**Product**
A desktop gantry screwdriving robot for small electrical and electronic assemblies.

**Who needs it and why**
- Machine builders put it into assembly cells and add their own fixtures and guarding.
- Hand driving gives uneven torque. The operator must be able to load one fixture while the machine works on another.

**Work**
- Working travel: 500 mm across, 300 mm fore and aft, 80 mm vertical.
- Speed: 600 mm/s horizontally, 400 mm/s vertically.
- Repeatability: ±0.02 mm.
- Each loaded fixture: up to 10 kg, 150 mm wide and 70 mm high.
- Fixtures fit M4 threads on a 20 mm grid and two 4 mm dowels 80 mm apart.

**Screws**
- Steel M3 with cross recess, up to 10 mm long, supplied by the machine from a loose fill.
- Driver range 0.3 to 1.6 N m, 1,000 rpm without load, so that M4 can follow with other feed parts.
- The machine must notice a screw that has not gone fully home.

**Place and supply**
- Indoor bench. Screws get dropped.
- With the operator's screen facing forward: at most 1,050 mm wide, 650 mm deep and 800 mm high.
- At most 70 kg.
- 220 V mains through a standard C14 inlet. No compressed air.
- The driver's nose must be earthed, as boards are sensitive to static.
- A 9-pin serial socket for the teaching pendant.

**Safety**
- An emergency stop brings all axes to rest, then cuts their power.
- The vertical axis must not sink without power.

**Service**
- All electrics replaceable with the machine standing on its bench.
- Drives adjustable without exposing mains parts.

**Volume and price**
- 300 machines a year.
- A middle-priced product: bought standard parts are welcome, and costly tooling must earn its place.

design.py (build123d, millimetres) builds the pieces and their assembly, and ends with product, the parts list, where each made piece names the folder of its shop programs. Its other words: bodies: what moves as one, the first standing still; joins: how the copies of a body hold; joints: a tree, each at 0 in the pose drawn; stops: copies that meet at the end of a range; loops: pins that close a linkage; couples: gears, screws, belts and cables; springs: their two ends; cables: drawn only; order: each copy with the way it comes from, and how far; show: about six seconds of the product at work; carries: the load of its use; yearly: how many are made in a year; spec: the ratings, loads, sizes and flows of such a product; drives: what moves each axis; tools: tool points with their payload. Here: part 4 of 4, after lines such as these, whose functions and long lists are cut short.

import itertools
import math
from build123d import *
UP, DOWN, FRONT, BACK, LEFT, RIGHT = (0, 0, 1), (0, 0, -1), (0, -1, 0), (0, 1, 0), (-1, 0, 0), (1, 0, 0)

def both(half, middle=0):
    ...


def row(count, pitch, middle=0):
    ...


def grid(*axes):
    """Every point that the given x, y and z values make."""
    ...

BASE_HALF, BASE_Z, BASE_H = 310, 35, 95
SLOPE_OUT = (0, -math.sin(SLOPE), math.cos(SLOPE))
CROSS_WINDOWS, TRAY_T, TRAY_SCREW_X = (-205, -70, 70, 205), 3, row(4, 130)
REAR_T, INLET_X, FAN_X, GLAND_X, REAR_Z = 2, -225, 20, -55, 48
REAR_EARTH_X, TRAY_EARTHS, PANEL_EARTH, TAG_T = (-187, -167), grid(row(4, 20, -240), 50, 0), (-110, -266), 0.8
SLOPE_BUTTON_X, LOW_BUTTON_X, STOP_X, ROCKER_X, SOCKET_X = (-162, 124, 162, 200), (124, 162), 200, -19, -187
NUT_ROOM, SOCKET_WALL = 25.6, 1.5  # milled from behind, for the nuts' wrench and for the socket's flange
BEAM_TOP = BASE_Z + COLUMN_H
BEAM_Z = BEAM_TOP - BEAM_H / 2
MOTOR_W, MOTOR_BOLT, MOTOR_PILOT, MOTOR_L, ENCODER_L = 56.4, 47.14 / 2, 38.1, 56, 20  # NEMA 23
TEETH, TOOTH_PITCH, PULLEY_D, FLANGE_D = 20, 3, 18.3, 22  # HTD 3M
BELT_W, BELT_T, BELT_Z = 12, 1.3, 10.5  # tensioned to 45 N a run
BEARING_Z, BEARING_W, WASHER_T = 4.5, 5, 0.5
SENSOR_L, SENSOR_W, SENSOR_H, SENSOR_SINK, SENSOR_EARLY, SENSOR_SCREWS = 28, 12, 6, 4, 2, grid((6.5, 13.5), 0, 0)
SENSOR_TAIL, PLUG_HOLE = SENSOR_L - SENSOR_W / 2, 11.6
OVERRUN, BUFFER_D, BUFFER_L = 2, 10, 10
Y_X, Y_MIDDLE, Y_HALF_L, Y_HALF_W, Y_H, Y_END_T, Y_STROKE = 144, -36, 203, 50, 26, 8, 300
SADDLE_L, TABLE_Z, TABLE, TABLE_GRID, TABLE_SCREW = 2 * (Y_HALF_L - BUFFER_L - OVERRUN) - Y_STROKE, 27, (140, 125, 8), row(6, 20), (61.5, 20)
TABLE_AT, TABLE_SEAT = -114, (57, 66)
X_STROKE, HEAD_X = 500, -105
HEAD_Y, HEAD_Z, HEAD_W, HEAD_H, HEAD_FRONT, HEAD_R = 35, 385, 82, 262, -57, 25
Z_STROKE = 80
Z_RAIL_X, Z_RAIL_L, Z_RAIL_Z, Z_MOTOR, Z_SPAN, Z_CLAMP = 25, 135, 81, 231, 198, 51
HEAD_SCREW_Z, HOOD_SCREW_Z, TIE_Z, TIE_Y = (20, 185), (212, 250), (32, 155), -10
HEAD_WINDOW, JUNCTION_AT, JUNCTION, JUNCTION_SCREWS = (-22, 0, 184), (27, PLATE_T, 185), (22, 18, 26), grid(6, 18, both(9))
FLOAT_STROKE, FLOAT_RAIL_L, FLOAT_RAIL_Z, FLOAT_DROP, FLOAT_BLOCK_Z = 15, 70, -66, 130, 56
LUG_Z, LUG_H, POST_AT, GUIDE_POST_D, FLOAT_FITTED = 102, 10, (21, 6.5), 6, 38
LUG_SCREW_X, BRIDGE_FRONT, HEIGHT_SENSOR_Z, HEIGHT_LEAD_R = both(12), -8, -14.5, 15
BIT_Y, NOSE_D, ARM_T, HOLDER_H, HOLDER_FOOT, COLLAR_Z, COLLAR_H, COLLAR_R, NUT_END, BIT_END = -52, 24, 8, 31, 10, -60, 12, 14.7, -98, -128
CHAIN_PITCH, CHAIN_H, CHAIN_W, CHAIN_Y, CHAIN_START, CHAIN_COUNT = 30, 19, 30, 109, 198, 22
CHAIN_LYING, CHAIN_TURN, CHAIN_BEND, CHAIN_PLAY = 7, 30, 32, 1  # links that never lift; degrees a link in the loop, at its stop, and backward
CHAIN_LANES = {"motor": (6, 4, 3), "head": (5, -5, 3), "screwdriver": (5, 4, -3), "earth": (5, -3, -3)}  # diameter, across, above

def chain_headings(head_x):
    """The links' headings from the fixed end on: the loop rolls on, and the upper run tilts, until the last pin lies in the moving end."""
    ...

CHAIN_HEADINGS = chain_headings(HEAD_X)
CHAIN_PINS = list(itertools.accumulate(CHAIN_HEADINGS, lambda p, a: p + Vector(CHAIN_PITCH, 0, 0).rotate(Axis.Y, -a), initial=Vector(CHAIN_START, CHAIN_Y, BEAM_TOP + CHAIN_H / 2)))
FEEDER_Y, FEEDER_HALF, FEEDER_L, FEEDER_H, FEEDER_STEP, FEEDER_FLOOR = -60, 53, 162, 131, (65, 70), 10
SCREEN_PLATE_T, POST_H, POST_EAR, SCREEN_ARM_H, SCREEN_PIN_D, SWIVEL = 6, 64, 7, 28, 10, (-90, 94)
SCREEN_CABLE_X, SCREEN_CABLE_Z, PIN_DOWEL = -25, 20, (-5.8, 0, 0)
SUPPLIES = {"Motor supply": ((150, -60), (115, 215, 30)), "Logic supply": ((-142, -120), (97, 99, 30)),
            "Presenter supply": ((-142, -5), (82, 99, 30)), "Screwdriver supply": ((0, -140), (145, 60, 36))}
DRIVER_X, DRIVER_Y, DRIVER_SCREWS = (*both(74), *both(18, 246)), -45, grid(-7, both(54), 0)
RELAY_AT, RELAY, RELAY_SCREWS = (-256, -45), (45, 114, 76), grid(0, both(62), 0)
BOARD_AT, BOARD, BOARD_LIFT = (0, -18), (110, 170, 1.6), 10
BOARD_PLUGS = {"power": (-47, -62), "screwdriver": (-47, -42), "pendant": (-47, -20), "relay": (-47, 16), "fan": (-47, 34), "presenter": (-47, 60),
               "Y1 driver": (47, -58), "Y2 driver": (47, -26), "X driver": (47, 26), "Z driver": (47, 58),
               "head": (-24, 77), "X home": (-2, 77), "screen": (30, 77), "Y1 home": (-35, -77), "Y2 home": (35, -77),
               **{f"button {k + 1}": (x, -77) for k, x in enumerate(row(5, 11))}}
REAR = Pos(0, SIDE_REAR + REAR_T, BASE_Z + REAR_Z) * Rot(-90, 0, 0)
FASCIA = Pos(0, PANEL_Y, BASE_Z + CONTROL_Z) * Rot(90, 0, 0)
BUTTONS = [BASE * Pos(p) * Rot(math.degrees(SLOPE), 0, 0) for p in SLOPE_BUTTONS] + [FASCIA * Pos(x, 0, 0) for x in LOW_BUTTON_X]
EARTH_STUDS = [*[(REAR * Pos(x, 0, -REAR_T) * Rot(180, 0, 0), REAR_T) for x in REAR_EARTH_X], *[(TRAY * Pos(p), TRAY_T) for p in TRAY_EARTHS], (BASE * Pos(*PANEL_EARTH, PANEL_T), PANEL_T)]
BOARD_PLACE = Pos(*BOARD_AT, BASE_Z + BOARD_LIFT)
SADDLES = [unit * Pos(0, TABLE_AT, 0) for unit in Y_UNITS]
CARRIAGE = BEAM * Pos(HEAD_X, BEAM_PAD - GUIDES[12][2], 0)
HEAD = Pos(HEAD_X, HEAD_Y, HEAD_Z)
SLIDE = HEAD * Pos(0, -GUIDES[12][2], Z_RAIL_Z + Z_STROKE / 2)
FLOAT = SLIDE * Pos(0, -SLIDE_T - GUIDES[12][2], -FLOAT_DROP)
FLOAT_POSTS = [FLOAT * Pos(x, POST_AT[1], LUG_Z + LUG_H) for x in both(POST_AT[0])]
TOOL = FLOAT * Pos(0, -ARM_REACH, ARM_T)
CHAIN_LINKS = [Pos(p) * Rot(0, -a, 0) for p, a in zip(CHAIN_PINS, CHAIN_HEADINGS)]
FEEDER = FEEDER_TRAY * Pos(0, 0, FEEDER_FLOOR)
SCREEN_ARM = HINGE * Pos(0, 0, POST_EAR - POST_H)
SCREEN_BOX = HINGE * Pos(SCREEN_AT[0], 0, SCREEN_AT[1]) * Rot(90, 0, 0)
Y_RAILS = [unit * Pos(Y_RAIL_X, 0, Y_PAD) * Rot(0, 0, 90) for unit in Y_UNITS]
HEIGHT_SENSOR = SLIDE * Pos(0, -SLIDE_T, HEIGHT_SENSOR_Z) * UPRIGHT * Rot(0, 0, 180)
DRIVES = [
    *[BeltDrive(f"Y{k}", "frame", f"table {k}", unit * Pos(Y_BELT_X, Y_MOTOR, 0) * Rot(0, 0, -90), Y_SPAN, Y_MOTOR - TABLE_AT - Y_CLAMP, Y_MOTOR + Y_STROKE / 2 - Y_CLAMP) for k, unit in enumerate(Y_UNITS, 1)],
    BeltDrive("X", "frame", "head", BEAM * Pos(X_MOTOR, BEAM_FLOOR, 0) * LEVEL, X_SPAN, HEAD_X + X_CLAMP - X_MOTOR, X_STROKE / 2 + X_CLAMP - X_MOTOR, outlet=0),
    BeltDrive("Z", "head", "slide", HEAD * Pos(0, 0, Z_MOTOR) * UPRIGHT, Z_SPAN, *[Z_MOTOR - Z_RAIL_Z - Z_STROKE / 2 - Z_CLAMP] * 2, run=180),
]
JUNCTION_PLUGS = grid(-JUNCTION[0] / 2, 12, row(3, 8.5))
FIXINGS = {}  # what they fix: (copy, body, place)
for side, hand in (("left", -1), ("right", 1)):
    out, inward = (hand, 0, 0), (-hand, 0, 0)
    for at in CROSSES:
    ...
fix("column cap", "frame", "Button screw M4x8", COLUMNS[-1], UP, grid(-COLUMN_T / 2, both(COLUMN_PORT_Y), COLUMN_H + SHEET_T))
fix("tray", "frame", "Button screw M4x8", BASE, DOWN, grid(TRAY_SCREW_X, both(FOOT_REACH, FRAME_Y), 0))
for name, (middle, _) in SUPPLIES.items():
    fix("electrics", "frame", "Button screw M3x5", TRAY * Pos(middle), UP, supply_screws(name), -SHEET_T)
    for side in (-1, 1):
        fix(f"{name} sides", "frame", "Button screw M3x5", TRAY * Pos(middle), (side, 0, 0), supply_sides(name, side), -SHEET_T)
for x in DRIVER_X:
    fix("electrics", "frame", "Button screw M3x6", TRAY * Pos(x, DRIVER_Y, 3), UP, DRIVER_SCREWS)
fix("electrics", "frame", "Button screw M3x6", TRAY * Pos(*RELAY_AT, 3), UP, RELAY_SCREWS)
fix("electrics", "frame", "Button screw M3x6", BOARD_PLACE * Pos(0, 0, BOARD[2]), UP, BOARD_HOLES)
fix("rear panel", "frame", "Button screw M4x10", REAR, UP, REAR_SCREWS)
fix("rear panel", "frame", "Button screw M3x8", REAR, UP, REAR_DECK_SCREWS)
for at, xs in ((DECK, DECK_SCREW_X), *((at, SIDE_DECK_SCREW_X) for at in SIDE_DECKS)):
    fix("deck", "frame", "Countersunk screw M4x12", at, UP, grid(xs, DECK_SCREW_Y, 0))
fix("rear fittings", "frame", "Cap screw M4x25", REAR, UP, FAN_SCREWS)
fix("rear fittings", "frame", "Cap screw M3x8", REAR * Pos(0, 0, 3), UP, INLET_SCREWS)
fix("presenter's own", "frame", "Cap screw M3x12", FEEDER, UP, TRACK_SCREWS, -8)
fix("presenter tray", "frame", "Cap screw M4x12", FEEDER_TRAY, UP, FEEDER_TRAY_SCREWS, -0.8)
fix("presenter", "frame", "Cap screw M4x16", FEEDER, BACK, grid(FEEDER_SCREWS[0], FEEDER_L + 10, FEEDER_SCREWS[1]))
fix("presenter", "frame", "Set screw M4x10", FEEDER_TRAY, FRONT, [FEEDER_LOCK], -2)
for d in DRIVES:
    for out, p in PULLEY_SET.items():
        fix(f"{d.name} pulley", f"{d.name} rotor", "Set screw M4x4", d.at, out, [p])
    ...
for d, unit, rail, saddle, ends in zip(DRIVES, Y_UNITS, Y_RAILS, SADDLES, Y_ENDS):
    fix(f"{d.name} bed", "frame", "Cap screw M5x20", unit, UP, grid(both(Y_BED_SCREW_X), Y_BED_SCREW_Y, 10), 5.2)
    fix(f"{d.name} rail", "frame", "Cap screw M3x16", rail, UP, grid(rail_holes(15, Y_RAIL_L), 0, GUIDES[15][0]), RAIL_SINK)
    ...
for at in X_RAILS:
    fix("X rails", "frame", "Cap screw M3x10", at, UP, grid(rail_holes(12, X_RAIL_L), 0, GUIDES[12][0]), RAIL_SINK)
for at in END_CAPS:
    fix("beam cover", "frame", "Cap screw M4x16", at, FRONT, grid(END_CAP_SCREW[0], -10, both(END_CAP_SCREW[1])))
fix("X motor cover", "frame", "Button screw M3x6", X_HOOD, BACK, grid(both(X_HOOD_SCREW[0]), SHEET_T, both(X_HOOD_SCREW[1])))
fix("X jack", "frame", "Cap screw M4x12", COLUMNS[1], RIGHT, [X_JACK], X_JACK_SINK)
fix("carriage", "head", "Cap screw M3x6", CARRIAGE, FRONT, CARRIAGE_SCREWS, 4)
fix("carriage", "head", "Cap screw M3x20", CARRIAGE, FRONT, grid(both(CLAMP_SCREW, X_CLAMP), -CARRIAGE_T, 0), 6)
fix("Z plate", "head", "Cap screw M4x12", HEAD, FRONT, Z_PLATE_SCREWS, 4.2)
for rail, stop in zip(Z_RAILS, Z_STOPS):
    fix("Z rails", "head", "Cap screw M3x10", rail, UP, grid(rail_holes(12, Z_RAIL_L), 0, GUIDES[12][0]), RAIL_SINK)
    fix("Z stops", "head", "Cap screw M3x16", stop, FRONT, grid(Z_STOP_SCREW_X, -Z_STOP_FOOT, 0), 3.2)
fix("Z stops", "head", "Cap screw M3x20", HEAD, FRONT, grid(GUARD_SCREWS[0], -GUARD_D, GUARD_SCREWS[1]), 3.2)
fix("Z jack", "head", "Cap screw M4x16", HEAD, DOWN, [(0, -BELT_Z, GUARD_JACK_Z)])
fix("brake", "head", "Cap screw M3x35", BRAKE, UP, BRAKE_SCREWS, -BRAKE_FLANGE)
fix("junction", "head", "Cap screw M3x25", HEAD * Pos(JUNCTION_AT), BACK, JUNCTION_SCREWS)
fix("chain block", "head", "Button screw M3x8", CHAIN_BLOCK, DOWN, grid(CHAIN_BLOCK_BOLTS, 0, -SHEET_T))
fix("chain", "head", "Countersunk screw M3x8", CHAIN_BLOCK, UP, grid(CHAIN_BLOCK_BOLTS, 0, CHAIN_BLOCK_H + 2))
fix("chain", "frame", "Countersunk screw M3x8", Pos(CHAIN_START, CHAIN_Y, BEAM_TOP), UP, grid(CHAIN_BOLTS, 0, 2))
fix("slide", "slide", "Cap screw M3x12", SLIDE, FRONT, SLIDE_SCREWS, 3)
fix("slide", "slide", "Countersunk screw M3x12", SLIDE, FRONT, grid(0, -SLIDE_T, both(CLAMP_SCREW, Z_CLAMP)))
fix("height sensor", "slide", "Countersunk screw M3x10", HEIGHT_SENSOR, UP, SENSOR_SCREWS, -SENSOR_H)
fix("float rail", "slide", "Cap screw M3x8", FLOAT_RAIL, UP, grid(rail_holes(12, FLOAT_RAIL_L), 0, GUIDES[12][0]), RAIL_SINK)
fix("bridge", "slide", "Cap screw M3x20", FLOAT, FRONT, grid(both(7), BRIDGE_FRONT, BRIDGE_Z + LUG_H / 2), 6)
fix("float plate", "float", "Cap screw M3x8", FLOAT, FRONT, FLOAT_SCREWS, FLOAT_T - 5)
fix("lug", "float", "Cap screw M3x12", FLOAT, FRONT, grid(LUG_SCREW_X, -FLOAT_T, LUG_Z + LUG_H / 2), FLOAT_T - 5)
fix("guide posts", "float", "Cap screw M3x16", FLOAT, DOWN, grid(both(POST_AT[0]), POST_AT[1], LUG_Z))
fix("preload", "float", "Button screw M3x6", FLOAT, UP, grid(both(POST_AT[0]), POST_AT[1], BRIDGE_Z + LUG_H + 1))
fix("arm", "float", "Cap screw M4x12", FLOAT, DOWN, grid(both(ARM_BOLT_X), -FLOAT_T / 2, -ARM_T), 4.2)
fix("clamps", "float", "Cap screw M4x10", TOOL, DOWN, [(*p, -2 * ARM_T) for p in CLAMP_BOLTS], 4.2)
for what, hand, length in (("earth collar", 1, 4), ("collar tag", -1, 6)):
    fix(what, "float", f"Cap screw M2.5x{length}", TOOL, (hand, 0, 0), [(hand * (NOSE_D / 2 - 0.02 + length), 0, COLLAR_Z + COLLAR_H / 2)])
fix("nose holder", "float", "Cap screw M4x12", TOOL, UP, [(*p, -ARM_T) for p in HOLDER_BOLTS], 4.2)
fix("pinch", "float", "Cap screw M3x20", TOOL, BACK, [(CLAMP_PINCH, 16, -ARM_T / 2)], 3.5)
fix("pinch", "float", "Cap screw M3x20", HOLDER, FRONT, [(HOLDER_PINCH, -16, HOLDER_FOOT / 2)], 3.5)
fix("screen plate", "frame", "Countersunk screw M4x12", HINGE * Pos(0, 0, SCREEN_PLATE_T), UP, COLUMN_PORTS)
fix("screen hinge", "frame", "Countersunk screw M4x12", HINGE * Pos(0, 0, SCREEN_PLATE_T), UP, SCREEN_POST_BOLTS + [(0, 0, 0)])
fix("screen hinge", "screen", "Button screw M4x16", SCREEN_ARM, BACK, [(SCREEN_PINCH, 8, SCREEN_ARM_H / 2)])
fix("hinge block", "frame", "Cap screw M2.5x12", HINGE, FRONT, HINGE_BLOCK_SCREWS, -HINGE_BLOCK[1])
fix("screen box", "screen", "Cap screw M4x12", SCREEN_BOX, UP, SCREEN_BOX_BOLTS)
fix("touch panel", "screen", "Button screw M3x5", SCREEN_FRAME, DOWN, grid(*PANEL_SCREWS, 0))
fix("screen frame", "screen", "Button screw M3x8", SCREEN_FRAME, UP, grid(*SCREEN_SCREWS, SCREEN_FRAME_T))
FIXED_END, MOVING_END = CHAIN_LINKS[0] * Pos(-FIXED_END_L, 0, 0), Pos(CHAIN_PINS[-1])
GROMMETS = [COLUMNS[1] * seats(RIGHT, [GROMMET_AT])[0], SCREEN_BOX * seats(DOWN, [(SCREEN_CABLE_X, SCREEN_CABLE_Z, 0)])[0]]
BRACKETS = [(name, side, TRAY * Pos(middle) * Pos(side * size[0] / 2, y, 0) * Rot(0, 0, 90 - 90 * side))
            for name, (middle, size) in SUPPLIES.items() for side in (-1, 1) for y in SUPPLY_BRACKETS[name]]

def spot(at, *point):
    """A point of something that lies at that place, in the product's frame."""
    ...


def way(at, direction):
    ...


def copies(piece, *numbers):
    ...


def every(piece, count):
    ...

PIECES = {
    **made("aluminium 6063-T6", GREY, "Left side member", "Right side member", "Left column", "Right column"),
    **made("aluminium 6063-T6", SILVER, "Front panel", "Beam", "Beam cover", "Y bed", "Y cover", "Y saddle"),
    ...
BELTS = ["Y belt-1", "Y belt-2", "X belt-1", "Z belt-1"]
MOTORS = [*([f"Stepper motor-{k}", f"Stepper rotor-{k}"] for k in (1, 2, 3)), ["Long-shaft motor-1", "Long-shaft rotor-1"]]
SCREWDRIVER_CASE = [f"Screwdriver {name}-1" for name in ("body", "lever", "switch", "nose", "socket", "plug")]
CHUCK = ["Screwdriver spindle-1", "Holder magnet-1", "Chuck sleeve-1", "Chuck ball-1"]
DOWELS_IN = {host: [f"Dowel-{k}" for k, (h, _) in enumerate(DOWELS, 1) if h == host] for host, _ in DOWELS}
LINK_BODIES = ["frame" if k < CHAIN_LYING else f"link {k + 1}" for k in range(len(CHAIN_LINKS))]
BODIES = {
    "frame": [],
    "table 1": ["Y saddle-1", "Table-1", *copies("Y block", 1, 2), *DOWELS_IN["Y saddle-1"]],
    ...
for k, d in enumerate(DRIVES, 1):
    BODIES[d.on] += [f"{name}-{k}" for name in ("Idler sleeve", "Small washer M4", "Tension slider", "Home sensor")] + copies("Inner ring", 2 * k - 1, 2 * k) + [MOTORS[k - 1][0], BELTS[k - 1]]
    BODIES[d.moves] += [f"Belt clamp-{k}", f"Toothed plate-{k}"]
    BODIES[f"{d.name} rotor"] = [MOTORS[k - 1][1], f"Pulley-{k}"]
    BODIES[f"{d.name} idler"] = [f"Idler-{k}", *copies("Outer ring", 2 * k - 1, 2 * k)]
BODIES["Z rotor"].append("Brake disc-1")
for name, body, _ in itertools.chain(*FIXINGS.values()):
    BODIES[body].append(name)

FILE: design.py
def joint(name, kind, on, moves, at, axis, **more):
    return {"name": name, "type": kind, "on": on, "moves": moves, "at": at, "axis": list(axis), **more}


Y_RANGE, X_RANGE, Z_RANGE = (list(both(stroke / 2 + OVERRUN, -drawn)) for stroke, drawn in ((Y_STROKE, TABLE_AT), (X_STROKE, HEAD_X), (Z_STROKE, Z_STROKE / 2)))
JOINTS = [
    *[joint(d.name, "slide", "frame", d.moves, spot(rail, TABLE_AT, 0, 7), BACK, range=Y_RANGE) for d, rail in zip(DRIVES, Y_RAILS)],
    joint("X", "slide", "frame", "head", spot(CARRIAGE, 0, 8, 0), RIGHT, range=X_RANGE),
    joint("Z", "slide", "head", "slide", spot(SLIDE, 0, 8, 0), UP, range=Z_RANGE),
    # The float works with Z down, where the bit meets a screw
    joint("float", "slide", "slide", "float", spot(FLOAT, 0, 8, FLOAT_BLOCK_Z), UP, range=[0, FLOAT_STROKE], after={"Z": -Z_STROKE / 2}),
    joint("spindle", "hinge", "float", "spindle", spot(TOOL, 0, 0, -80), DOWN),
    joint("screen swivel", "hinge", "frame", "screen", spot(SCREEN_ARM, 0, 0, SCREEN_ARM_H / 2), UP, range=list(SWIVEL), holds_by=["Screen arm-1", "Screen pin-1"]),
    *[joint(f"{d.name} motor", "hinge", d.on, f"{d.name} rotor", spot(d.motor), way(d.at, UP)) for d in DRIVES],
    *[joint(f"{d.name} idler", "hinge", d.on, f"{d.name} idler", spot(d.idler, 0, 0, BELT_Z), way(d.at, UP)) for d in DRIVES],
    # Each link bends one way, with a degree of play backward; the first lies on the beam
    *[joint(f"chain {k + 1}", "hinge", LINK_BODIES[k - 1], LINK_BODIES[k], spot(CHAIN_LINKS[k]), BACK, limp=True,
            range=[round(a - CHAIN_HEADINGS[k - 1] + CHAIN_HEADINGS[k], 1) for a in (-CHAIN_PLAY * (k > CHAIN_LYING), CHAIN_BEND)]) for k in range(CHAIN_LYING, len(CHAIN_LINKS))],
]
STOPS = [{"joint": name, "at": at, "between": pair} for name, at, *pair in (
    ("Y1", Y_RANGE[0], "Y saddle-1", "Buffer-1"), ("Y1", Y_RANGE[1], "Y saddle-1", "Buffer-3"), ("Y2", Y_RANGE[0], "Y saddle-2", "Buffer-5"), ("Y2", Y_RANGE[1], "Y saddle-2", "Buffer-7"),
    ("X", X_RANGE[0], "X carriage-1", "Buffer-9"), ("X", X_RANGE[1], "X carriage-1", "Buffer-10"), ("Z", Z_RANGE[0], "Z slide-1", "Buffer-11"), ("Z", Z_RANGE[1], "Z slide-1", "Buffer-12"),
    ("float", 0, "Washer M3-1", "Spring bridge-1"), ("float", FLOAT_STROKE, "Float plate-1", "Spring bridge-1"),
    ("screen swivel", SWIVEL[0], "Screen box-1", "Screen post-1"), ("screen swivel", SWIVEL[1], "Button screw M4x16-1", "Screen post-1"))]

# 60 mm of belt a turn; the sign says which run the clamp sits on
DEGREES_PER_MM = 360 / (TEETH * TOOTH_PITCH)
COUPLES = [c for k, (d, belt, sign) in enumerate(zip(DRIVES, BELTS, (1, 1, -1, -1)), 1) for c in (
    {"follows": f"{d.name} motor", "drive": d.name, "ratio": sign * DEGREES_PER_MM, "between": [f"Pulley-{k}", f"Belt clamp-{k}"], "belt": belt},
    {"follows": f"{d.name} idler", "drive": f"{d.name} motor", "between": [f"Idler-{k}", f"Pulley-{k}"], "belt": belt})]

JOINS = [
    *[[f"Outer ring-{k}", f"Idler-{(k + 1) // 2}", "press"] for k in range(1, 9)],
    *[[pin, host, "press"] for host, pins in DOWELS_IN.items() for pin in pins],
    *[[pin, f"Y base-{k // 2 + 1}", "press"] for k, pin in enumerate(every("Bed dowel", 4))],
    *[[stud, host, "press"] for stud, host in zip(every("Earth stud", 7), ["Rear panel-1"] * 2 + ["Bottom tray-1"] * 4 + ["Front panel-1"])],
    *[[cheek, "Head cover-1", "weld"] for cheek in every("Head cheek", 2)],
    *[[pin, "Beam cover-1", "press"] for pin in every("Cover dowel", 4)],
    *[[post, "Bottom tray-1", "press"] for post in every("Standoff", 6)],  # self-clinching, drawn without their heads
    *[[mount, "Head cheek-1", "glue"] for mount in every("Tie mount", 2)],
    *[[nut, f"Cross member-{k % 2 + 1}", "weld"] for k, nut in enumerate(every("Weld nut", 4))],
    ["Pin dowel-1", "Screen pin-1", "press"],
    ["Presenter keypad-1", "Presenter case-1", "glue"],
    ["Presenter display-1", "Presenter keypad-1", "glue"],
    ["Presenter lid-1", "Presenter case-1", "rests"],  # lifts off for filling
    ["Touch glass-1", "Touch panel-1", "glue"],
    ["Driver clamp-1", "Screwdriver nose-1", "clamp"],
    ["Nose holder-1", "Screwdriver nose-1", "clamp"],
    ["Rocker switch-1", "Front panel-1", "snap"],
]

# ---------------------------------------------------------------- cables


def cable(d, *corners, finish="black rubber"):
    """A cable through corners (x, y, z), or (x, y, z, body), or (x, y, z, body, bend radius); it rounds each corner at three diameters or more."""
    points, bodies = [Vector(*c[:3]) for c in corners], [c[3] if len(c) > 3 else "frame" for c in corners]
    legs = [b - a for a, b in zip(points, points[1:])]
    through = [(bodies[0], points[0], legs[0])]
    for k, (a, b) in enumerate(zip(legs, legs[1:]), 1):
        radius = corners[k][4] if len(corners[k]) > 4 else 3.2 * d
        back = min(radius * math.tan(math.radians(a.get_angle(b)) / 2), a.length * (0.95 if k == 1 else 0.49), b.length * (0.95 if k == len(legs) - 1 else 0.49))
        a, b = a.normalized(), b.normalized()
        through += [(bodies[k], points[k] - a * back, a), (bodies[k], points[k] + b * back, b)] if back > 1.5 else [(bodies[k], points[k], a + b)]
    through.append((bodies[-1], points[-1], legs[-1]))
    return {"d": d, "finish": finish, "through": [[body, [round(v, 2) for v in p], [round(v, 3) for v in along.normalized()]] for body, p, along in through]}


def terminal(supply, bay, height, back=0):
    """A screw of a supply's strip (0 to 2: mains and earth, 3 and 4: output), and the point above it."""
    (x, y), (_, length, _) = SUPPLIES[supply]
    return grid(x + 9.5 * (bay - 2), y + length / 2 - 7 + back, (BASE_Z + TRAY_T + 16, height))


def plug(name, height):
    """A header of the motion board, and the point above it."""
    x, y, z = spot(BOARD_PLACE, *BOARD_PLUGS[name], BOARD[2])
    return grid(x, y, (z, height))


def lead(at, *points, body="frame"):
    return [(*spot(at, *p), body) for p in points]


def up_the_chain(name, y, z):
    """A lane through the side member, up the right column, out of the beam's top and along the drag chain."""
    _, across, above = CHAIN_LANES[name]
    x, lane, level = 326.5, CHAIN_Y + across, BEAM_TOP + CHAIN_H / 2 + above
    links = [(*spot(at, CHAIN_PITCH / 2, across, -above), body, 0) for at, body in zip(CHAIN_LINKS, LINK_BODIES)]
    return [(285, y, z), (x, y, z), (x, y, 370), (x, y + 18, 430), (x, y + 18, 531 + above), (290 + above, lane, 531 + above), (265 + above, lane, level), (240, lane, level),
            *links, *lead(MOVING_END, (15, across, -above), (40, across, -above), body="head")]


def tag(stud, x, y, height):
    """The rim of an earth stud's tag, and the point above it."""
    return lead(EARTH_STUDS[stud - 1][0], *grid(x, y, (WASHER_T + TAG_T, height)))


def relay(x, end, z, reach):
    """A terminal in the relay's front (-1) or rear (1) end, and the point before it."""
    return [(RELAY_AT[0] + x, RELAY_AT[1] + end * (RELAY[1] / 2 + r), z) for r in (0, reach)]


def loop(body, *points):
    """Corners of a cable that hangs free."""
    return [(*p, body, 100) for p in points]


MOTOR_PLUGS, POWER_PLUGS, SIGNAL_PLUGS = ([(x + 5, DRIVER_Y + y, z) for x in DRIVER_X] for y, z in ((58, 85), (58, 59), (-58, 96)))
MOTOR_LEADS = [lead(d.motor, (58, 0, -MOTOR_L - 10), (36, 0, -MOTOR_L - 10), body=d.on) for d in DRIVES]
SENSOR_LEADS = [lead(d.sensor, (SENSOR_TAIL, 0, -16), (SENSOR_TAIL, 0, 0), body=d.on) for d in DRIVES]
JUNCTION_LEADS = [lead(HEAD * Pos(JUNCTION_AT) * Pos(p), (-5, 0, 0), body="head")[0] for p in JUNCTION_PLUGS]
GREY_PVC, EARTH_PVC = "grey plastic", "green plastic"

# Rails
#   220 V 2.7 A  fused inlet > rocker, both poles > logic and presenter supplies > safety relay, two contacts in each pole > motor and screwdriver supplies
#   earth        inlet > its own stud on the rear panel; a strap on to the tray, and from there one wire each to the supplies, the front panel and the
#                driver's nose; cross members, Y bases and deck are zinc on zinc with the tray
#   36 V 9.7 A   motor supply > four stepper drivers (3 A a phase, 2 A each from the rail)
#   30 V 2 A     screwdriver supply > screwdriver
#   24 V 3.2 A   logic supply > motion board (5 V and 3.3 V on board) > touch panel, fan, sensors, safety relay, Z brake
#   15 V 2.4 A   presenter supply > presenter
# Each motor and its encoder have one hybrid cable to their driver, and each driver a step, direction, enable and alarm cable to the board.
# Home and height sensors, five buttons, torque reached and screw ready are inputs of the board; its outputs start the screwdriver and lift the brake.
# Both contacts of the stop button go to the safety relay. It tells the board at once, which ramps all axes down in 0.2 s and disables the drivers;
# after 0.5 s it cuts the supplies of all five drives and the brake's coil by itself. It closes again only on the sixth button, and not with a welded contact.
# Each cable but the earth wires and the fan's leads has several cores, and is drawn to one of its terminals only
# The chain's cables end in plugs or tags, and drop down the column while its top is open. The plugs on the board and the ties on the tray are left out
CABLES = [
    # mains
    cable(6, *lead(REAR, (INLET_X, 0, -40)), (INLET_X, -130, 83), (INLET_X, -222, 77), (-70, -222, 77), (-26, -222, 51), *lead(FASCIA, (ROCKER_X - 7, 0, -22))),
    cable(6, *lead(FASCIA, (ROCKER_X + 7, 0, -22), (ROCKER_X + 7, 0, -58)), (-40, -198, 80), (-40, -160, 80), (-161, -160, 80), *terminal("Logic supply", 0, 80)[::-1]),
    cable(5, *terminal("Logic supply", 1, 80), *terminal("Presenter supply", 0, 80)[::-1]),
    cable(5, *terminal("Presenter supply", 1, 92), *relay(10, 1, 92, 25)[::-1]),
    cable(5, *relay(-10, 1, 92, 30), (-240, 80, 112), (131, 80, 112), *terminal("Motor supply", 0, 112)[::-1]),
    cable(5, *terminal("Motor supply", 1, 82), (140.5, -152, 82), (-19, -152, 82), *terminal("Screwdriver supply", 0, 82)[::-1]),
    # earth
    cable(2.5, *lead(REAR, (INLET_X + 8, 8, -40), (INLET_X + 8, 8, -54)), *tag(1, -6, 0, 52)[::-1], finish=EARTH_PVC),
    cable(2.5, *tag(2, 0, -6, 105), *tag(6, 0, 6, 39)[::-1], finish=EARTH_PVC),
    cable(2.5, *tag(5, 0, -6, 32), (-190, 44, 70), (-170, 56, 70), (-142, 56, 70), *terminal("Presenter supply", 2, 70)[::-1], finish=EARTH_PVC),
    cable(2.5, *tag(4, 0, -6, 20), (-205, 22, 58), (-205, -140, 58), (-175, -160, 90), (-175, -205, 90), (-110, -230, 96), *tag(7, 0, 6, 40)[::-1], finish=EARTH_PVC),
    # 36 V and 24 V
    cable(4, *terminal("Motor supply", 3, 72, 2.5), (159.5, 80, 72), (100, 80, 52), (-69, 80, 52), (-69, 45, 59), POWER_PLUGS[0]),
    cable(4, *terminal("Motor supply", 3, 80, -2.5), (156, 68, 80), (79, 68, 59), POWER_PLUGS[1]),
    *[cable(4, *terminal("Motor supply", 4, 74, back), (200, y, 74), (end[0], y, 59), end) for end, back, y in zip(POWER_PLUGS[2:], both(2.5), (38, 48))],
    cable(4, *terminal("Logic supply", 4, 112), *plug("power", 112)[::-1]),
    # safety relay: stop button, reset button and board
    *[cable(4, *lead(FASCIA, (x, 0, -length)), (x, y, 51), (-150, y, 51), (RELAY_AT[0] + lane, y, 72), relay(lane, -1, 72, 0)[0], finish=GREY_PVC)
      for x, length, y, lane in ((STOP_X, 30, -198, 18), (LOW_BUTTON_X[1], 22, -204, 12))],
    cable(4, *plug("relay", 112), (-190, -2, 112), (-200, -130, 104), *relay(10, -1, 92, 28)[::-1], finish=GREY_PVC),
    # signals in the base
    cable(3, *terminal("Screwdriver supply", 4, 80), *plug("screwdriver", 80)[::-1], finish=GREY_PVC),
    *[cable(4, *plug(f"{d.name} driver", z), (x, y, z), (x, front, z), (end[0], front, end[2]), end, finish=GREY_PVC)
      for d, end, (x, y, front, z) in zip(DRIVES, SIGNAL_PLUGS, ((41, -100, -130, 100), (53, -70, -130, 96), (198, -20, -130, 112), (192, 10, -140, 117)))],
    *[cable(3, *plug(name, 88), (plug(name, 88)[0][0], -130, 88), (lane, -165, 88), (lane, y, 88), *end, finish=GREY_PVC) for name, lane, y, end in (
        ("Y1 home", -80, -197, [(SENSOR_LEADS[0][0][0], -197, 88), SENSOR_LEADS[0][1]]),
        ("Y2 home", 80, -197, [(SENSOR_LEADS[1][0][0], -197, 88), SENSOR_LEADS[1][1]]),
        *[(f"button {k}", lane, y, [(at.position.X, y, 88), *lead(at, (0, 0, -40), (0, 0, -22))])
          for k, (at, lane, y) in enumerate(zip(BUTTONS, (-60, *row(4, 10, 50)), (-210, *row(4, 5, -211))), 1)])],
    cable(4, *plug("pendant", 117), (-100, -60, 117), (-105, -95, 117), (-105, -135, 90), (-105, -190, 90), (-105, -205, 66), (-125, -232, 58), *lead(FASCIA, (SOCKET_X, 0, -50), (SOCKET_X, 0, -SOCKET_WALL - 10)), finish=GREY_PVC),
    *[cable(1.5, *[(x, y + 1.25 * pole, z) for x, y, z in plug("fan", 70 - 2 * pole)], (10 + 3 * pole, 40, 70 - 2 * pole), (14 + 3 * pole, 72, 70), (34 + 3 * pole, 90, 70), (34 + 3 * pole, 150, 70),
            *lead(REAR, *grid(FAN_X + 16 + 3 * pole, -28, (-34, -REAR_T - 15))), finish=colour) for pole, colour in ((-1, "red plastic"), (1, "black plastic"))],
    *[cable(3, *start, *lead(REAR, *grid(GLAND_X + x, 0, (-110, -90, 36)), (GLAND_X + x, -50, 36)),
            *lead(FEEDER, (15 + 2 * x, FEEDER_L + 55, -7), (15 + 2 * x, FEEDER_L + 20, -7), (15 + 2 * x, FEEDER_L + 20, 45), (15 + 2 * x, FEEDER_L, 45)))
      for start, x in ((terminal("Presenter supply", 4, 72) + [(-75, 72, 72)], -1.6), (plug("presenter", 83), 1.6))],
    # Y motors
    cable(6, MOTOR_PLUGS[0], (-69, 90, 85), (-67, 120, 80), *MOTOR_LEADS[0]),
    cable(6, MOTOR_PLUGS[1], (79, 57, 85), (190, 57, 92), (205, 95, 74), (221, 120, 74), *MOTOR_LEADS[1]),
    # up the right column to the beam and the screen
    cable(6, MOTOR_PLUGS[2], (MOTOR_PLUGS[2][0], 35, 85), (MOTOR_PLUGS[2][0], 98, 92), (275, 98, 85), (319, 98, 85), (319, 98, 400), (319, 112, 450), (319, 112, 496), (280, 112, 496), (240, 122, 496),
          (-150, 122, 496), (-185, 122, BEAM_Z), (-222, 122, BEAM_Z), *MOTOR_LEADS[2]),
    cable(3, *plug("X home", 108), (40, 92.5, 108), (240, 92.5, 105), (275, 92.5, 93), (318, 92.5, 93), (318, 92.5, 415), (318, 105, 450), (318, 105, BEAM_Z), (298, 112, BEAM_Z), *SENSOR_LEADS[2], finish=GREY_PVC),

    cable(4, *plug("screen", 103), (70, 87, 103), (240, 87, 103), (275, 87, 92), (319, 87, 92), *lead(GROMMETS[0], (0, 0, -16), (0, 0, 16)), *loop("frame", (356, 135, 506)),
          *loop("screen", (455, 140, 506)), *lead(SCREEN_BOX * Pos(SCREEN_CABLE_X, SCREEN_CABLE_Z, 0), (0, 0, -22), (0, 0, 18), (22, 0, 18), body="screen")),
    # along the chain to the Z motor, the head's junction, the screwdriver and its earth collar
    cable(6, MOTOR_PLUGS[3], (MOTOR_PLUGS[3][0], 30, 85), (245, 54, 72), (245, 98, 72), *up_the_chain("motor", 98, 72), (-30, CHAIN_Y + 4, 680.5, "head"), (-30, CHAIN_Y, HEAD_Z + Z_MOTOR, "head"), MOTOR_LEADS[3][1]),
    cable(5, *plug("head", 96), (0, 74, 96), (190, 74, 96), (225, 82.5, 80), *up_the_chain("head", 82.5, 80), (-31, CHAIN_Y - 5, 680.5, "head"), (-46, 92, 640, "head"),
          *lead(HEAD * Pos(JUNCTION_AT), (32, 46, 4), (-3, 46, 0), (-3, JUNCTION[1] + 10, 0), body="head")),
    cable(5, *terminal("Screwdriver supply", 3, 62), (5.5, -117, 82), (5.5, -117, 114), (14, 20, 110), (14, 50, 82), (14, 87.7, 82), (150, 87.7, 85), (215, 91, 85), (245, 93, 80), *up_the_chain("screwdriver", 93, 80), (-24, CHAIN_Y + 4, 686.5, "head"),
          *loop("head", (-36, 85, 630), (-55, 55, 556)), *loop("float", (-2, 12, 556), (18, -5, 590), (-30, -25, 610), (-85, -45, 604)), *lead(TOOL, (0, 0, 204), (0, 0, 192), body="float")),
    cable(5, *tag(3, 0, 7, 20), (-240, 97, 58), (205, 97, 58), (235, 87.7, 79), *up_the_chain("earth", 87.7, 80), (-28, CHAIN_Y - 3, 686.5, "head"),
          *loop("head", (-45, 60, 661), (-100, 52, 661), (-152, 50, 658), (-151, 55, 625), (-150, 38, 585), (-150, 25, 560)), *lead(HEAD, *grid(-HEAD_W / 2 - 4, TIE_Y, TIE_Z[::-1]), body="head"),
          *loop("head", (-150, 25, 398), (-150, 62, 345)), *loop("float", (-150, 42, 310), (-138, -5, 307), (-126, -33, 312))),
    # The earth lead is one wire in a light spiral wrap, which ends short of its tag
    cable(1.2, (-126, -33, 312, "float"), (-122, -44, 316, "float"), *lead(TOOL, (-COLLAR_R - 0.7, 2, COLLAR_Z + 2.8), body="float"), finish=GREY_PVC),
    # from the junction to the height sensor, in a bow that opens as the slide goes down, to the brake and to the Z sensor
    cable(2.5, JUNCTION_LEADS[0], *lead(HEAD, (-5, 20, 176.5), (-22, 20, 182), body="head"),
          *[(*p, HEIGHT_LEAD_R) for p in lead(HEAD, (-22, -14, 182), (-16, -48, 200), (32, -48, 200), (32, -48, 169), (0, -27.5, 169), body="head")],
          *lead(HEIGHT_SENSOR, (SENSOR_L, 0, 2.5), body="slide"), finish=GREY_PVC),
    cable(2.5, JUNCTION_LEADS[1], *lead(HEAD, (-22, 20, 186), (-22, -14, 186), (-32, -40, 205), (-32, -40, Z_MOTOR), (-21, -40, Z_MOTOR), body="head")),
    cable(2.5, JUNCTION_LEADS[2], *SENSOR_LEADS[3], finish=GREY_PVC),
]

# ---------------------------------------------------------------- order of assembly


def put(names, direction=UP, travel=60, **more):
    return {"put": [names] if isinstance(names, str) else names, "from": list(direction), "travel": travel, **more}


def aside(name, first, *steps):
    """A group that is built on the bench, starting with its first copies."""
    return {"group": name, "steps": [{"put": [first] if isinstance(first, str) else first}, *steps]}


def screw_in(*fixings):
    """One step for the screws of each fixing that come from the same side."""
    steps = {}
    for what in fixings:
        for name, _, at in FIXINGS[what]:
            steps.setdefault((what, tuple(way(at, UP))), []).append(name)
    return [put(names, direction, 32) for (_, direction), names in steps.items()]


def fit_drive(k):
    """The lock screws stay eased until the jack screw has tensioned the belt."""
    d, rings = DRIVES[k - 1], [[f"Inner ring-{n}", f"Outer ring-{n}"] for n in (2 * k - 1, 2 * k)]
    front, back, end = way(d.at, UP), way(d.at, DOWN), way(d.at, RIGHT)
    return [
        aside(f"{d.name} motor", MOTORS[k - 1], put(f"Pulley-{k}", front), *screw_in(f"{d.name} pulley")),
        put(f"@{d.name} motor", back, 90), *screw_in(f"{d.name} motor"),
        put(f"Home sensor-{k}", front), *screw_in(f"{d.name} sensor"),
        aside(f"{d.name} idler", f"Idler-{k}", *[put(pair, front) for pair in rings], put(f"Idler sleeve-{k}", back), put(f"Tension slider-{k}", back),
              put(f"Small washer M4-{k}", front), *screw_in(f"{d.name} idler")),
        put(f"@{d.name} idler", front), *screw_in(f"{d.name} lock"),
        # The belt is led round both wheels, and its ends are then clamped with the loose clamp turned up for the key
        aside(f"{d.name} clamp", f"Belt clamp-{k}", put(f"Toothed plate-{k}", end), *screw_in(f"{d.name} belt")),
        put(f"@{d.name} clamp", front), {"put": [BELTS[k - 1]], "in_place": "threaded"},
    ]


def fit_earth(*studs):
    inward = Vector(way(EARTH_STUDS[studs[0] - 1][0], UP))
    return [put(copies("Earth stud", *studs), -inward, 15), *[put(copies(name, *studs), inward, 15) for name in ("Lock washer", "Earth tag", "Earth nut")]]


def fit_supply(name):
    """A supply gets its brackets on the bench, and comes and goes with them."""
    left, right = ([f"Supply bracket-{k}" for k, (supply, at_side, _) in enumerate(BRACKETS, 1) if (supply, at_side) == (name, side)] for side in (-1, 1))
    return [aside(f"{name} unit", f"{name}-1", put(left, LEFT), put(right, RIGHT), *screw_in(f"{name} sides")), put(f"@{name} unit")]


def fit_y_guide(k):
    return [aside(f"Y{k} unit", f"Y base-{k}", put(copies("Bed dowel", 2 * k - 1, 2 * k)), put(f"Y bed-{k}"), put(f"Y rail-{k}"), *screw_in(f"Y{k} rail"),
                  put(copies("Y block", 2 * k - 1, 2 * k), FRONT, 160), *fit_drive(k), put(f"Jack block-{k}"), *screw_in(f"Y{k} jack block", f"Y{k} jack")),
            put(f"@Y{k} unit", UP, 100)]


def close_y_unit(k):
    front, rear = 2 * k - 1, 2 * k
    return [
        *screw_in(f"Y{k} bed"), aside(f"Y{k} saddle", f"Y saddle-{k}", put(DOWELS_IN[f"Y saddle-{k}"])), put(f"@Y{k} saddle"), *screw_in(f"Y{k} saddle"),
        aside(f"Y{k} front end", f"Y end plate-{front}", put(copies("Buffer", 2 * front - 1, 2 * front), BACK)), put(f"@Y{k} front end", FRONT),
        aside(f"Y{k} rear end", f"Y end plate-{rear}", put(copies("Buffer", 2 * rear - 1, 2 * rear), FRONT)), put(f"@Y{k} rear end", BACK), *screw_in(f"Y{k} ends"),
        put(f"Y cover-{k}"), *screw_in(f"Y{k} cover"), put(f"Table-{k}"), *screw_in(f"Y{k} table"),
    ]


ORDER = [
    # frame, feet and electrics; the frame's screws are tightened once the dowels of the Y units have spaced the cross members
    {"put": ["Left side member-1"]}, put(DOWELS_IN["Left side member-1"], LEFT),
    *[step for k, outside in ((1, FRONT), (2, BACK)) for step in (
        aside(f"cross member {k}", f"Cross member-{k}", put(copies("Weld nut", k, k + 2), UP, 20), put(copies("Edge strip", *range(4 * k - 3, 4 * k + 1)), outside)), put(f"@cross member {k}", RIGHT))],
    aside("right side", "Right side member-1", put(DOWELS_IN["Right side member-1"], RIGHT)), put("@right side", RIGHT), *screw_in("frame"),
    *[step for k in range(1, 5) for step in (aside(f"foot {k}", [f"Foot-{k}", f"Foot pad-{k}"], put(f"Nut M8-{k}"), put(f"Foot plate-{k}")), put(f"@foot {k}", DOWN, 30))],
    aside("tray", "Bottom tray-1", put(every("Standoff", 6), DOWN), *fit_earth(3, 4, 5, 6),
          *[step for name in SUPPLIES for step in fit_supply(name)], put(every("Stepper driver", 4) + ["Relay-1", "Motion board-1"]), *screw_in("electrics")),
    put("@tray", DOWN, 90), *screw_in("tray"),
    # Y units and front
    *fit_y_guide(1), *fit_y_guide(2), *close_y_unit(1), *close_y_unit(2),
    aside("fascia", "Front panel-1", *fit_earth(7), put(every("Push button", 4), SLOPE_OUT), put(every("Panel nut", 4), -Vector(SLOPE_OUT), 25),
          put(copies("Push button", 5, 6), FRONT), put(["Stop switch-1", "Stop mushroom-1"], FRONT), put(copies("Panel nut", 5, 6, 7), BACK),
          put(["Rocker switch-1", "Rocker-1"], FRONT), put("Pendant socket-1", BACK), put(every("Jack post", 2), FRONT)),
    put("@fascia", FRONT), put("Left corner cap-1", LEFT), put("Right corner cap-1", RIGHT), *screw_in("corner caps"),
    # bridge; each column goes onto its dowels from the side
    put(every("T-nut", 8), BACK, 150),
    aside("left column", "Left column-1", put("Buffer-9", RIGHT), put("Column cap-1"), *screw_in("column cap")), put("@left column", LEFT), *screw_in("left column"),
    aside("beam", "Beam-1", put(DOWELS_IN["Beam-1"][:2], LEFT), put(DOWELS_IN["Beam-1"][2:], RIGHT), put("Beam grommet-1"), put(every("X rail", 2), FRONT), *screw_in("X rails"),
          *fit_drive(3), put(every("X block", 4), LEFT, 300), aside("carriage", "X carriage-1", put(DOWELS_IN["X carriage-1"], FRONT)), put("@carriage", FRONT), *screw_in("carriage"),
          put("X motor cover-1", BACK), *screw_in("X motor cover")),
    put("@beam", RIGHT), *screw_in("left beam end"),
    aside("right column", "Right column-1", put("Buffer-10", LEFT), put("Grommet-1", RIGHT)), put("@right column", RIGHT), *screw_in("right column", "right beam end", "X jack"),
    put("Harness grommet-1", LEFT, 32),
    aside("beam cover", "Beam cover-1", put(copies("Cover dowel", 1, 2), LEFT), put(copies("Cover dowel", 3, 4), RIGHT), put("Beam end cap-1", LEFT), put("Beam end cap-2", RIGHT)),
    put("@beam cover", FRONT), *screw_in("beam cover"),
    # head
    aside("Z plate", "Z plate-1", put("Head junction-1", BACK), *screw_in("junction")),
    put("@Z plate", FRONT), *screw_in("Z plate"), put(every("Z rail", 2), FRONT), *screw_in("Z rails"), put(every("Z block", 2), UP, 170),
    aside("lower stop", "Z stop-1", put("Buffer-11")), put("@lower stop", FRONT), aside("upper stop", "Z stop-2", put("Buffer-12", DOWN)), put("@upper stop", FRONT),
    put("Belt guard-1", FRONT), *screw_in("Z stops"), *fit_drive(4), *screw_in("Z jack"),
    put(every("Brake spacer", 3), FRONT), put(["Brake-1", "Brake disc-1"], FRONT), *screw_in("brake"),
    aside("slide", "Z slide-1", put(["Height sensor-1", "Float rail-1"], FRONT), *screw_in("height sensor", "float rail"), put("Float block-1", DOWN, 80)),
    put("@slide", FRONT), *screw_in("slide"),
    aside("float", "Float plate-1", put("Float lug-1", BACK), *screw_in("lug"), put(every("Guide post", 2)), *screw_in("guide posts"),
          put(every("Float spring", 2)), put("Spring bridge-1"), put(every("Washer M3", 2)), *screw_in("preload")),
    put("@float", FRONT), *screw_in("float plate", "bridge"),
    aside("head cover", "Head cover-1", put("Head cheek-1", LEFT), put("Head cheek-2", RIGHT)),
    put("@head cover", FRONT, 90), *screw_in("head cover"), put(every("Tie mount", 2), LEFT),
    aside("motor box", "Z motor cover-1", put("Chain block-1"), *screw_in("chain block")), put("@motor box", UP, 80), *screw_in("Z motor cover"), put("Sheet grommet-1", RIGHT),
    aside("tool", "Driver arm-1", put("Driver clamp-1"), *screw_in("clamps"), put("Nose holder-1", DOWN), *screw_in("nose holder"),
          put([*SCREWDRIVER_CASE, *CHUCK], UP, 110), *screw_in("pinch"), put("Earth collar-1", DOWN), *screw_in("earth collar"),
          aside("collar tag", FIXINGS["collar tag"][0][0], put("Nut M2.5-1", RIGHT), put("Collar tag-1", RIGHT)), put("@collar tag", LEFT),
          put("Bit-1", DOWN, aside={"Chuck sleeve-1": [0, 0, 4], "Chuck ball-1": [-0.6, 0, 0]})),
    put("@tool", FRONT), *screw_in("arm"),
    # The chain comes snapped together, and is laid on in one piece
    *[{"put": [name], "in_place": "opened"} for name in ("Fixed chain end-1", *every("Chain link", len(CHAIN_LINKS)), "Moving chain end-1")], *screw_in("chain"),
    put(every("Strain relief", 2), RIGHT, 12),
    # screen
    aside("hinge", "Screen post-1", put("Screen arm-1", RIGHT), put("Screen pin-1", UP, 80), put("Pin dowel-1"), put("Screen plate-1"), *screw_in("screen hinge"),
          put("Hinge block-1", FRONT), *screw_in("hinge block")),
    put("@hinge", UP, 80), *screw_in("screen plate"), put("Screen box-1", FRONT), *screw_in("screen box"), put("Grommet-2", BACK),
    aside("display", "Screen frame-1", put(["Touch panel-1", "Touch glass-1"], FRONT), *screw_in("touch panel")), put("@display", FRONT), *screw_in("screen frame"),
    # rear panel; the harness is then plugged in from above, and the deck closes the base
    aside("rear panel", "Rear panel-1", put(["Mains inlet-1", "Gland-1"], BACK), put("Fan-1", FRONT), *screw_in("rear fittings"),
          put([*every("Nut M3", 2), *every("Nut M4", 4), "Gland nut-1"], FRONT), *fit_earth(1, 2)),
    put("@rear panel", BACK), *screw_in("rear panel"),
    {"put": ["Deck-1", *every("Side deck", 2)], "path": [[0, 170, 0], [0, 0, 60]]}, *screw_in("deck"),
    # The presenter comes with its own screws in
    aside("presenter", ["Presenter case-1", *every("Presenter side", 2), *(f"Presenter {name}-1" for name in ("lid", "keypad", "display", "sensor", "track"))],
          *screw_in("presenter's own"), put("Presenter tray-1", DOWN), *screw_in("presenter")),
    put("@presenter", BACK, 280), put(every("Washer M4", 4)), *screw_in("presenter tray"),
]

# ---------------------------------------------------------------- show


def chain_pose(travel):
    """The chain's hinges when the head has gone so far."""
    turns = [a - b for a, b in zip(CHAIN_HEADINGS, chain_headings(HEAD_X + travel))]
    return {f"chain {k + 1}": round(turns[k] - turns[k - 1], 3) for k in range(CHAIN_LYING, len(turns))}


def traverse(start, end, seconds):
    """A move of X, Y1 and Y2 in short steps, in which the chain rolls on."""
    count = math.ceil(abs(end[0] - start[0]) / CHAIN_PITCH)
    steps = [[round(a + (b - a) * k / count, 1) for a, b in zip(start, end)] for k in range(1, count + 1)]
    return [{"move": {"X": x, "Y1": y1, "Y2": y2, **chain_pose(x)}, "seconds": round(seconds / count, 3), "steady": True} for x, y1, y2 in steps]


def pick(turns):
    """The bit drops onto the waiting screw, turns into its recess and lifts it."""
    return [{"move": {"Z": -40.5, "spindle": 360 * turns}, "seconds": 0.35}, {"move": {"Z": 0}, "seconds": 0.3}]


def drive_screw(turns):
    """Z follows the screw in, and the springs' thrust is highest as it seats."""
    return [{"move": {"Z": -67}, "seconds": 0.3}, {"move": {"Z": -70, "float": 3}, "seconds": 0.15},
            {"move": {"Z": -Z_STROKE, "float": 6, "spindle": 360 * turns}, "seconds": 0.85, "steady": True}, {"move": {"Z": 0, "float": 0}, "seconds": 0.35}]


PRESENTER_X, TABLE_X, LOADING = -HEAD_X, both(Y_X, -HEAD_X), -Y_STROKE / 2 - TABLE_AT
STATIONS = [(0, 0, 0), (PRESENTER_X, 130, LOADING), (TABLE_X[0] + 30, 68, LOADING), (PRESENTER_X, LOADING, 200), (TABLE_X[1] + 30, LOADING, 128), (0, 0, 0)]
SHOW = [step for leg, work in zip(itertools.pairwise(STATIONS), (pick(1), drive_screw(15), pick(16), drive_screw(30), [])) for step in traverse(*leg, 0.6) + work]

product = {
    "name": "Desktop gantry screwdriving robot",
    "yearly": 300,
    "pieces": PIECES,
    "bodies": BODIES,
    "joins": JOINS,
    "joints": JOINTS,
    "stops": STOPS,
    "couples": COUPLES,
    "loops": [{"between": [LINK_BODIES[-1], "head"], "at": list(CHAIN_PINS[-1]), "axis": list(BACK)}],
    "springs": [{"copy": f"Float spring-{k}", "from": ["slide", spot(at, 0, 0, FLOAT_FITTED)], "to": ["float", spot(at)]} for k, at in enumerate(FLOAT_POSTS, 1)],
    # 1.2 N m at rest and 0.76 N m at 600 rpm, on a pitch radius of 9.55 mm. A table with 10 kg is ramped at 3 m/s2, to 600 mm/s in 60 mm:
    # that asks 38 N, under half of what the motor gives, and leaves 7 N in the belt's slack run. The Z brake holds 42 N against 16 N of weight.
    # The spindle's figures are the lowest and the highest setting of its clutch.
    "drives": [
        *[{"joint": d.name, "by": motor, "rated": 80, "peak": 125, "speed": 400 if d.name == "Z" else 600, "brake": d.name == "Z"} for d, motor in zip(DRIVES, MOTORS)],
        {"joint": "spindle", "by": ["Screwdriver nose-1", "Screwdriver spindle-1"], "rated": 0.3, "peak": 1.6, "speed": 6000, "brake": False},
    ],
    "tools": [{"on": "Bit-1", "at": spot(TOOL, 0, 0, BIT_END), "payload_kg": 0.01},
              *[{"on": f"Table-{k}", "at": spot(at, 0, 0, TABLE_Z + TABLE[2]), "payload_kg": 10} for k, at in enumerate(SADDLES, 1)]],
    "carries": [{"on": [name], "newtons": 100} for name in every("Table", 2)],
    "cables": CABLES,
    "order": ORDER,
    "show": SHOW,
    "spec": {"grams": 60000, "size": [None, None, 690], "volts": 220, "watts": 520,
             "loads": [{"on": "Bit-1", "newtons": 125, "way": list(UP), "at": spot(TOOL, 0, 0, BIT_END)},
                       *[{"on": f"Table-{k}", "newtons": 225, "way": list(DOWN), "at": spot(at, 50, 50, TABLE_Z + TABLE[2])} for k, at in enumerate(SADDLES, 1)]]},
}
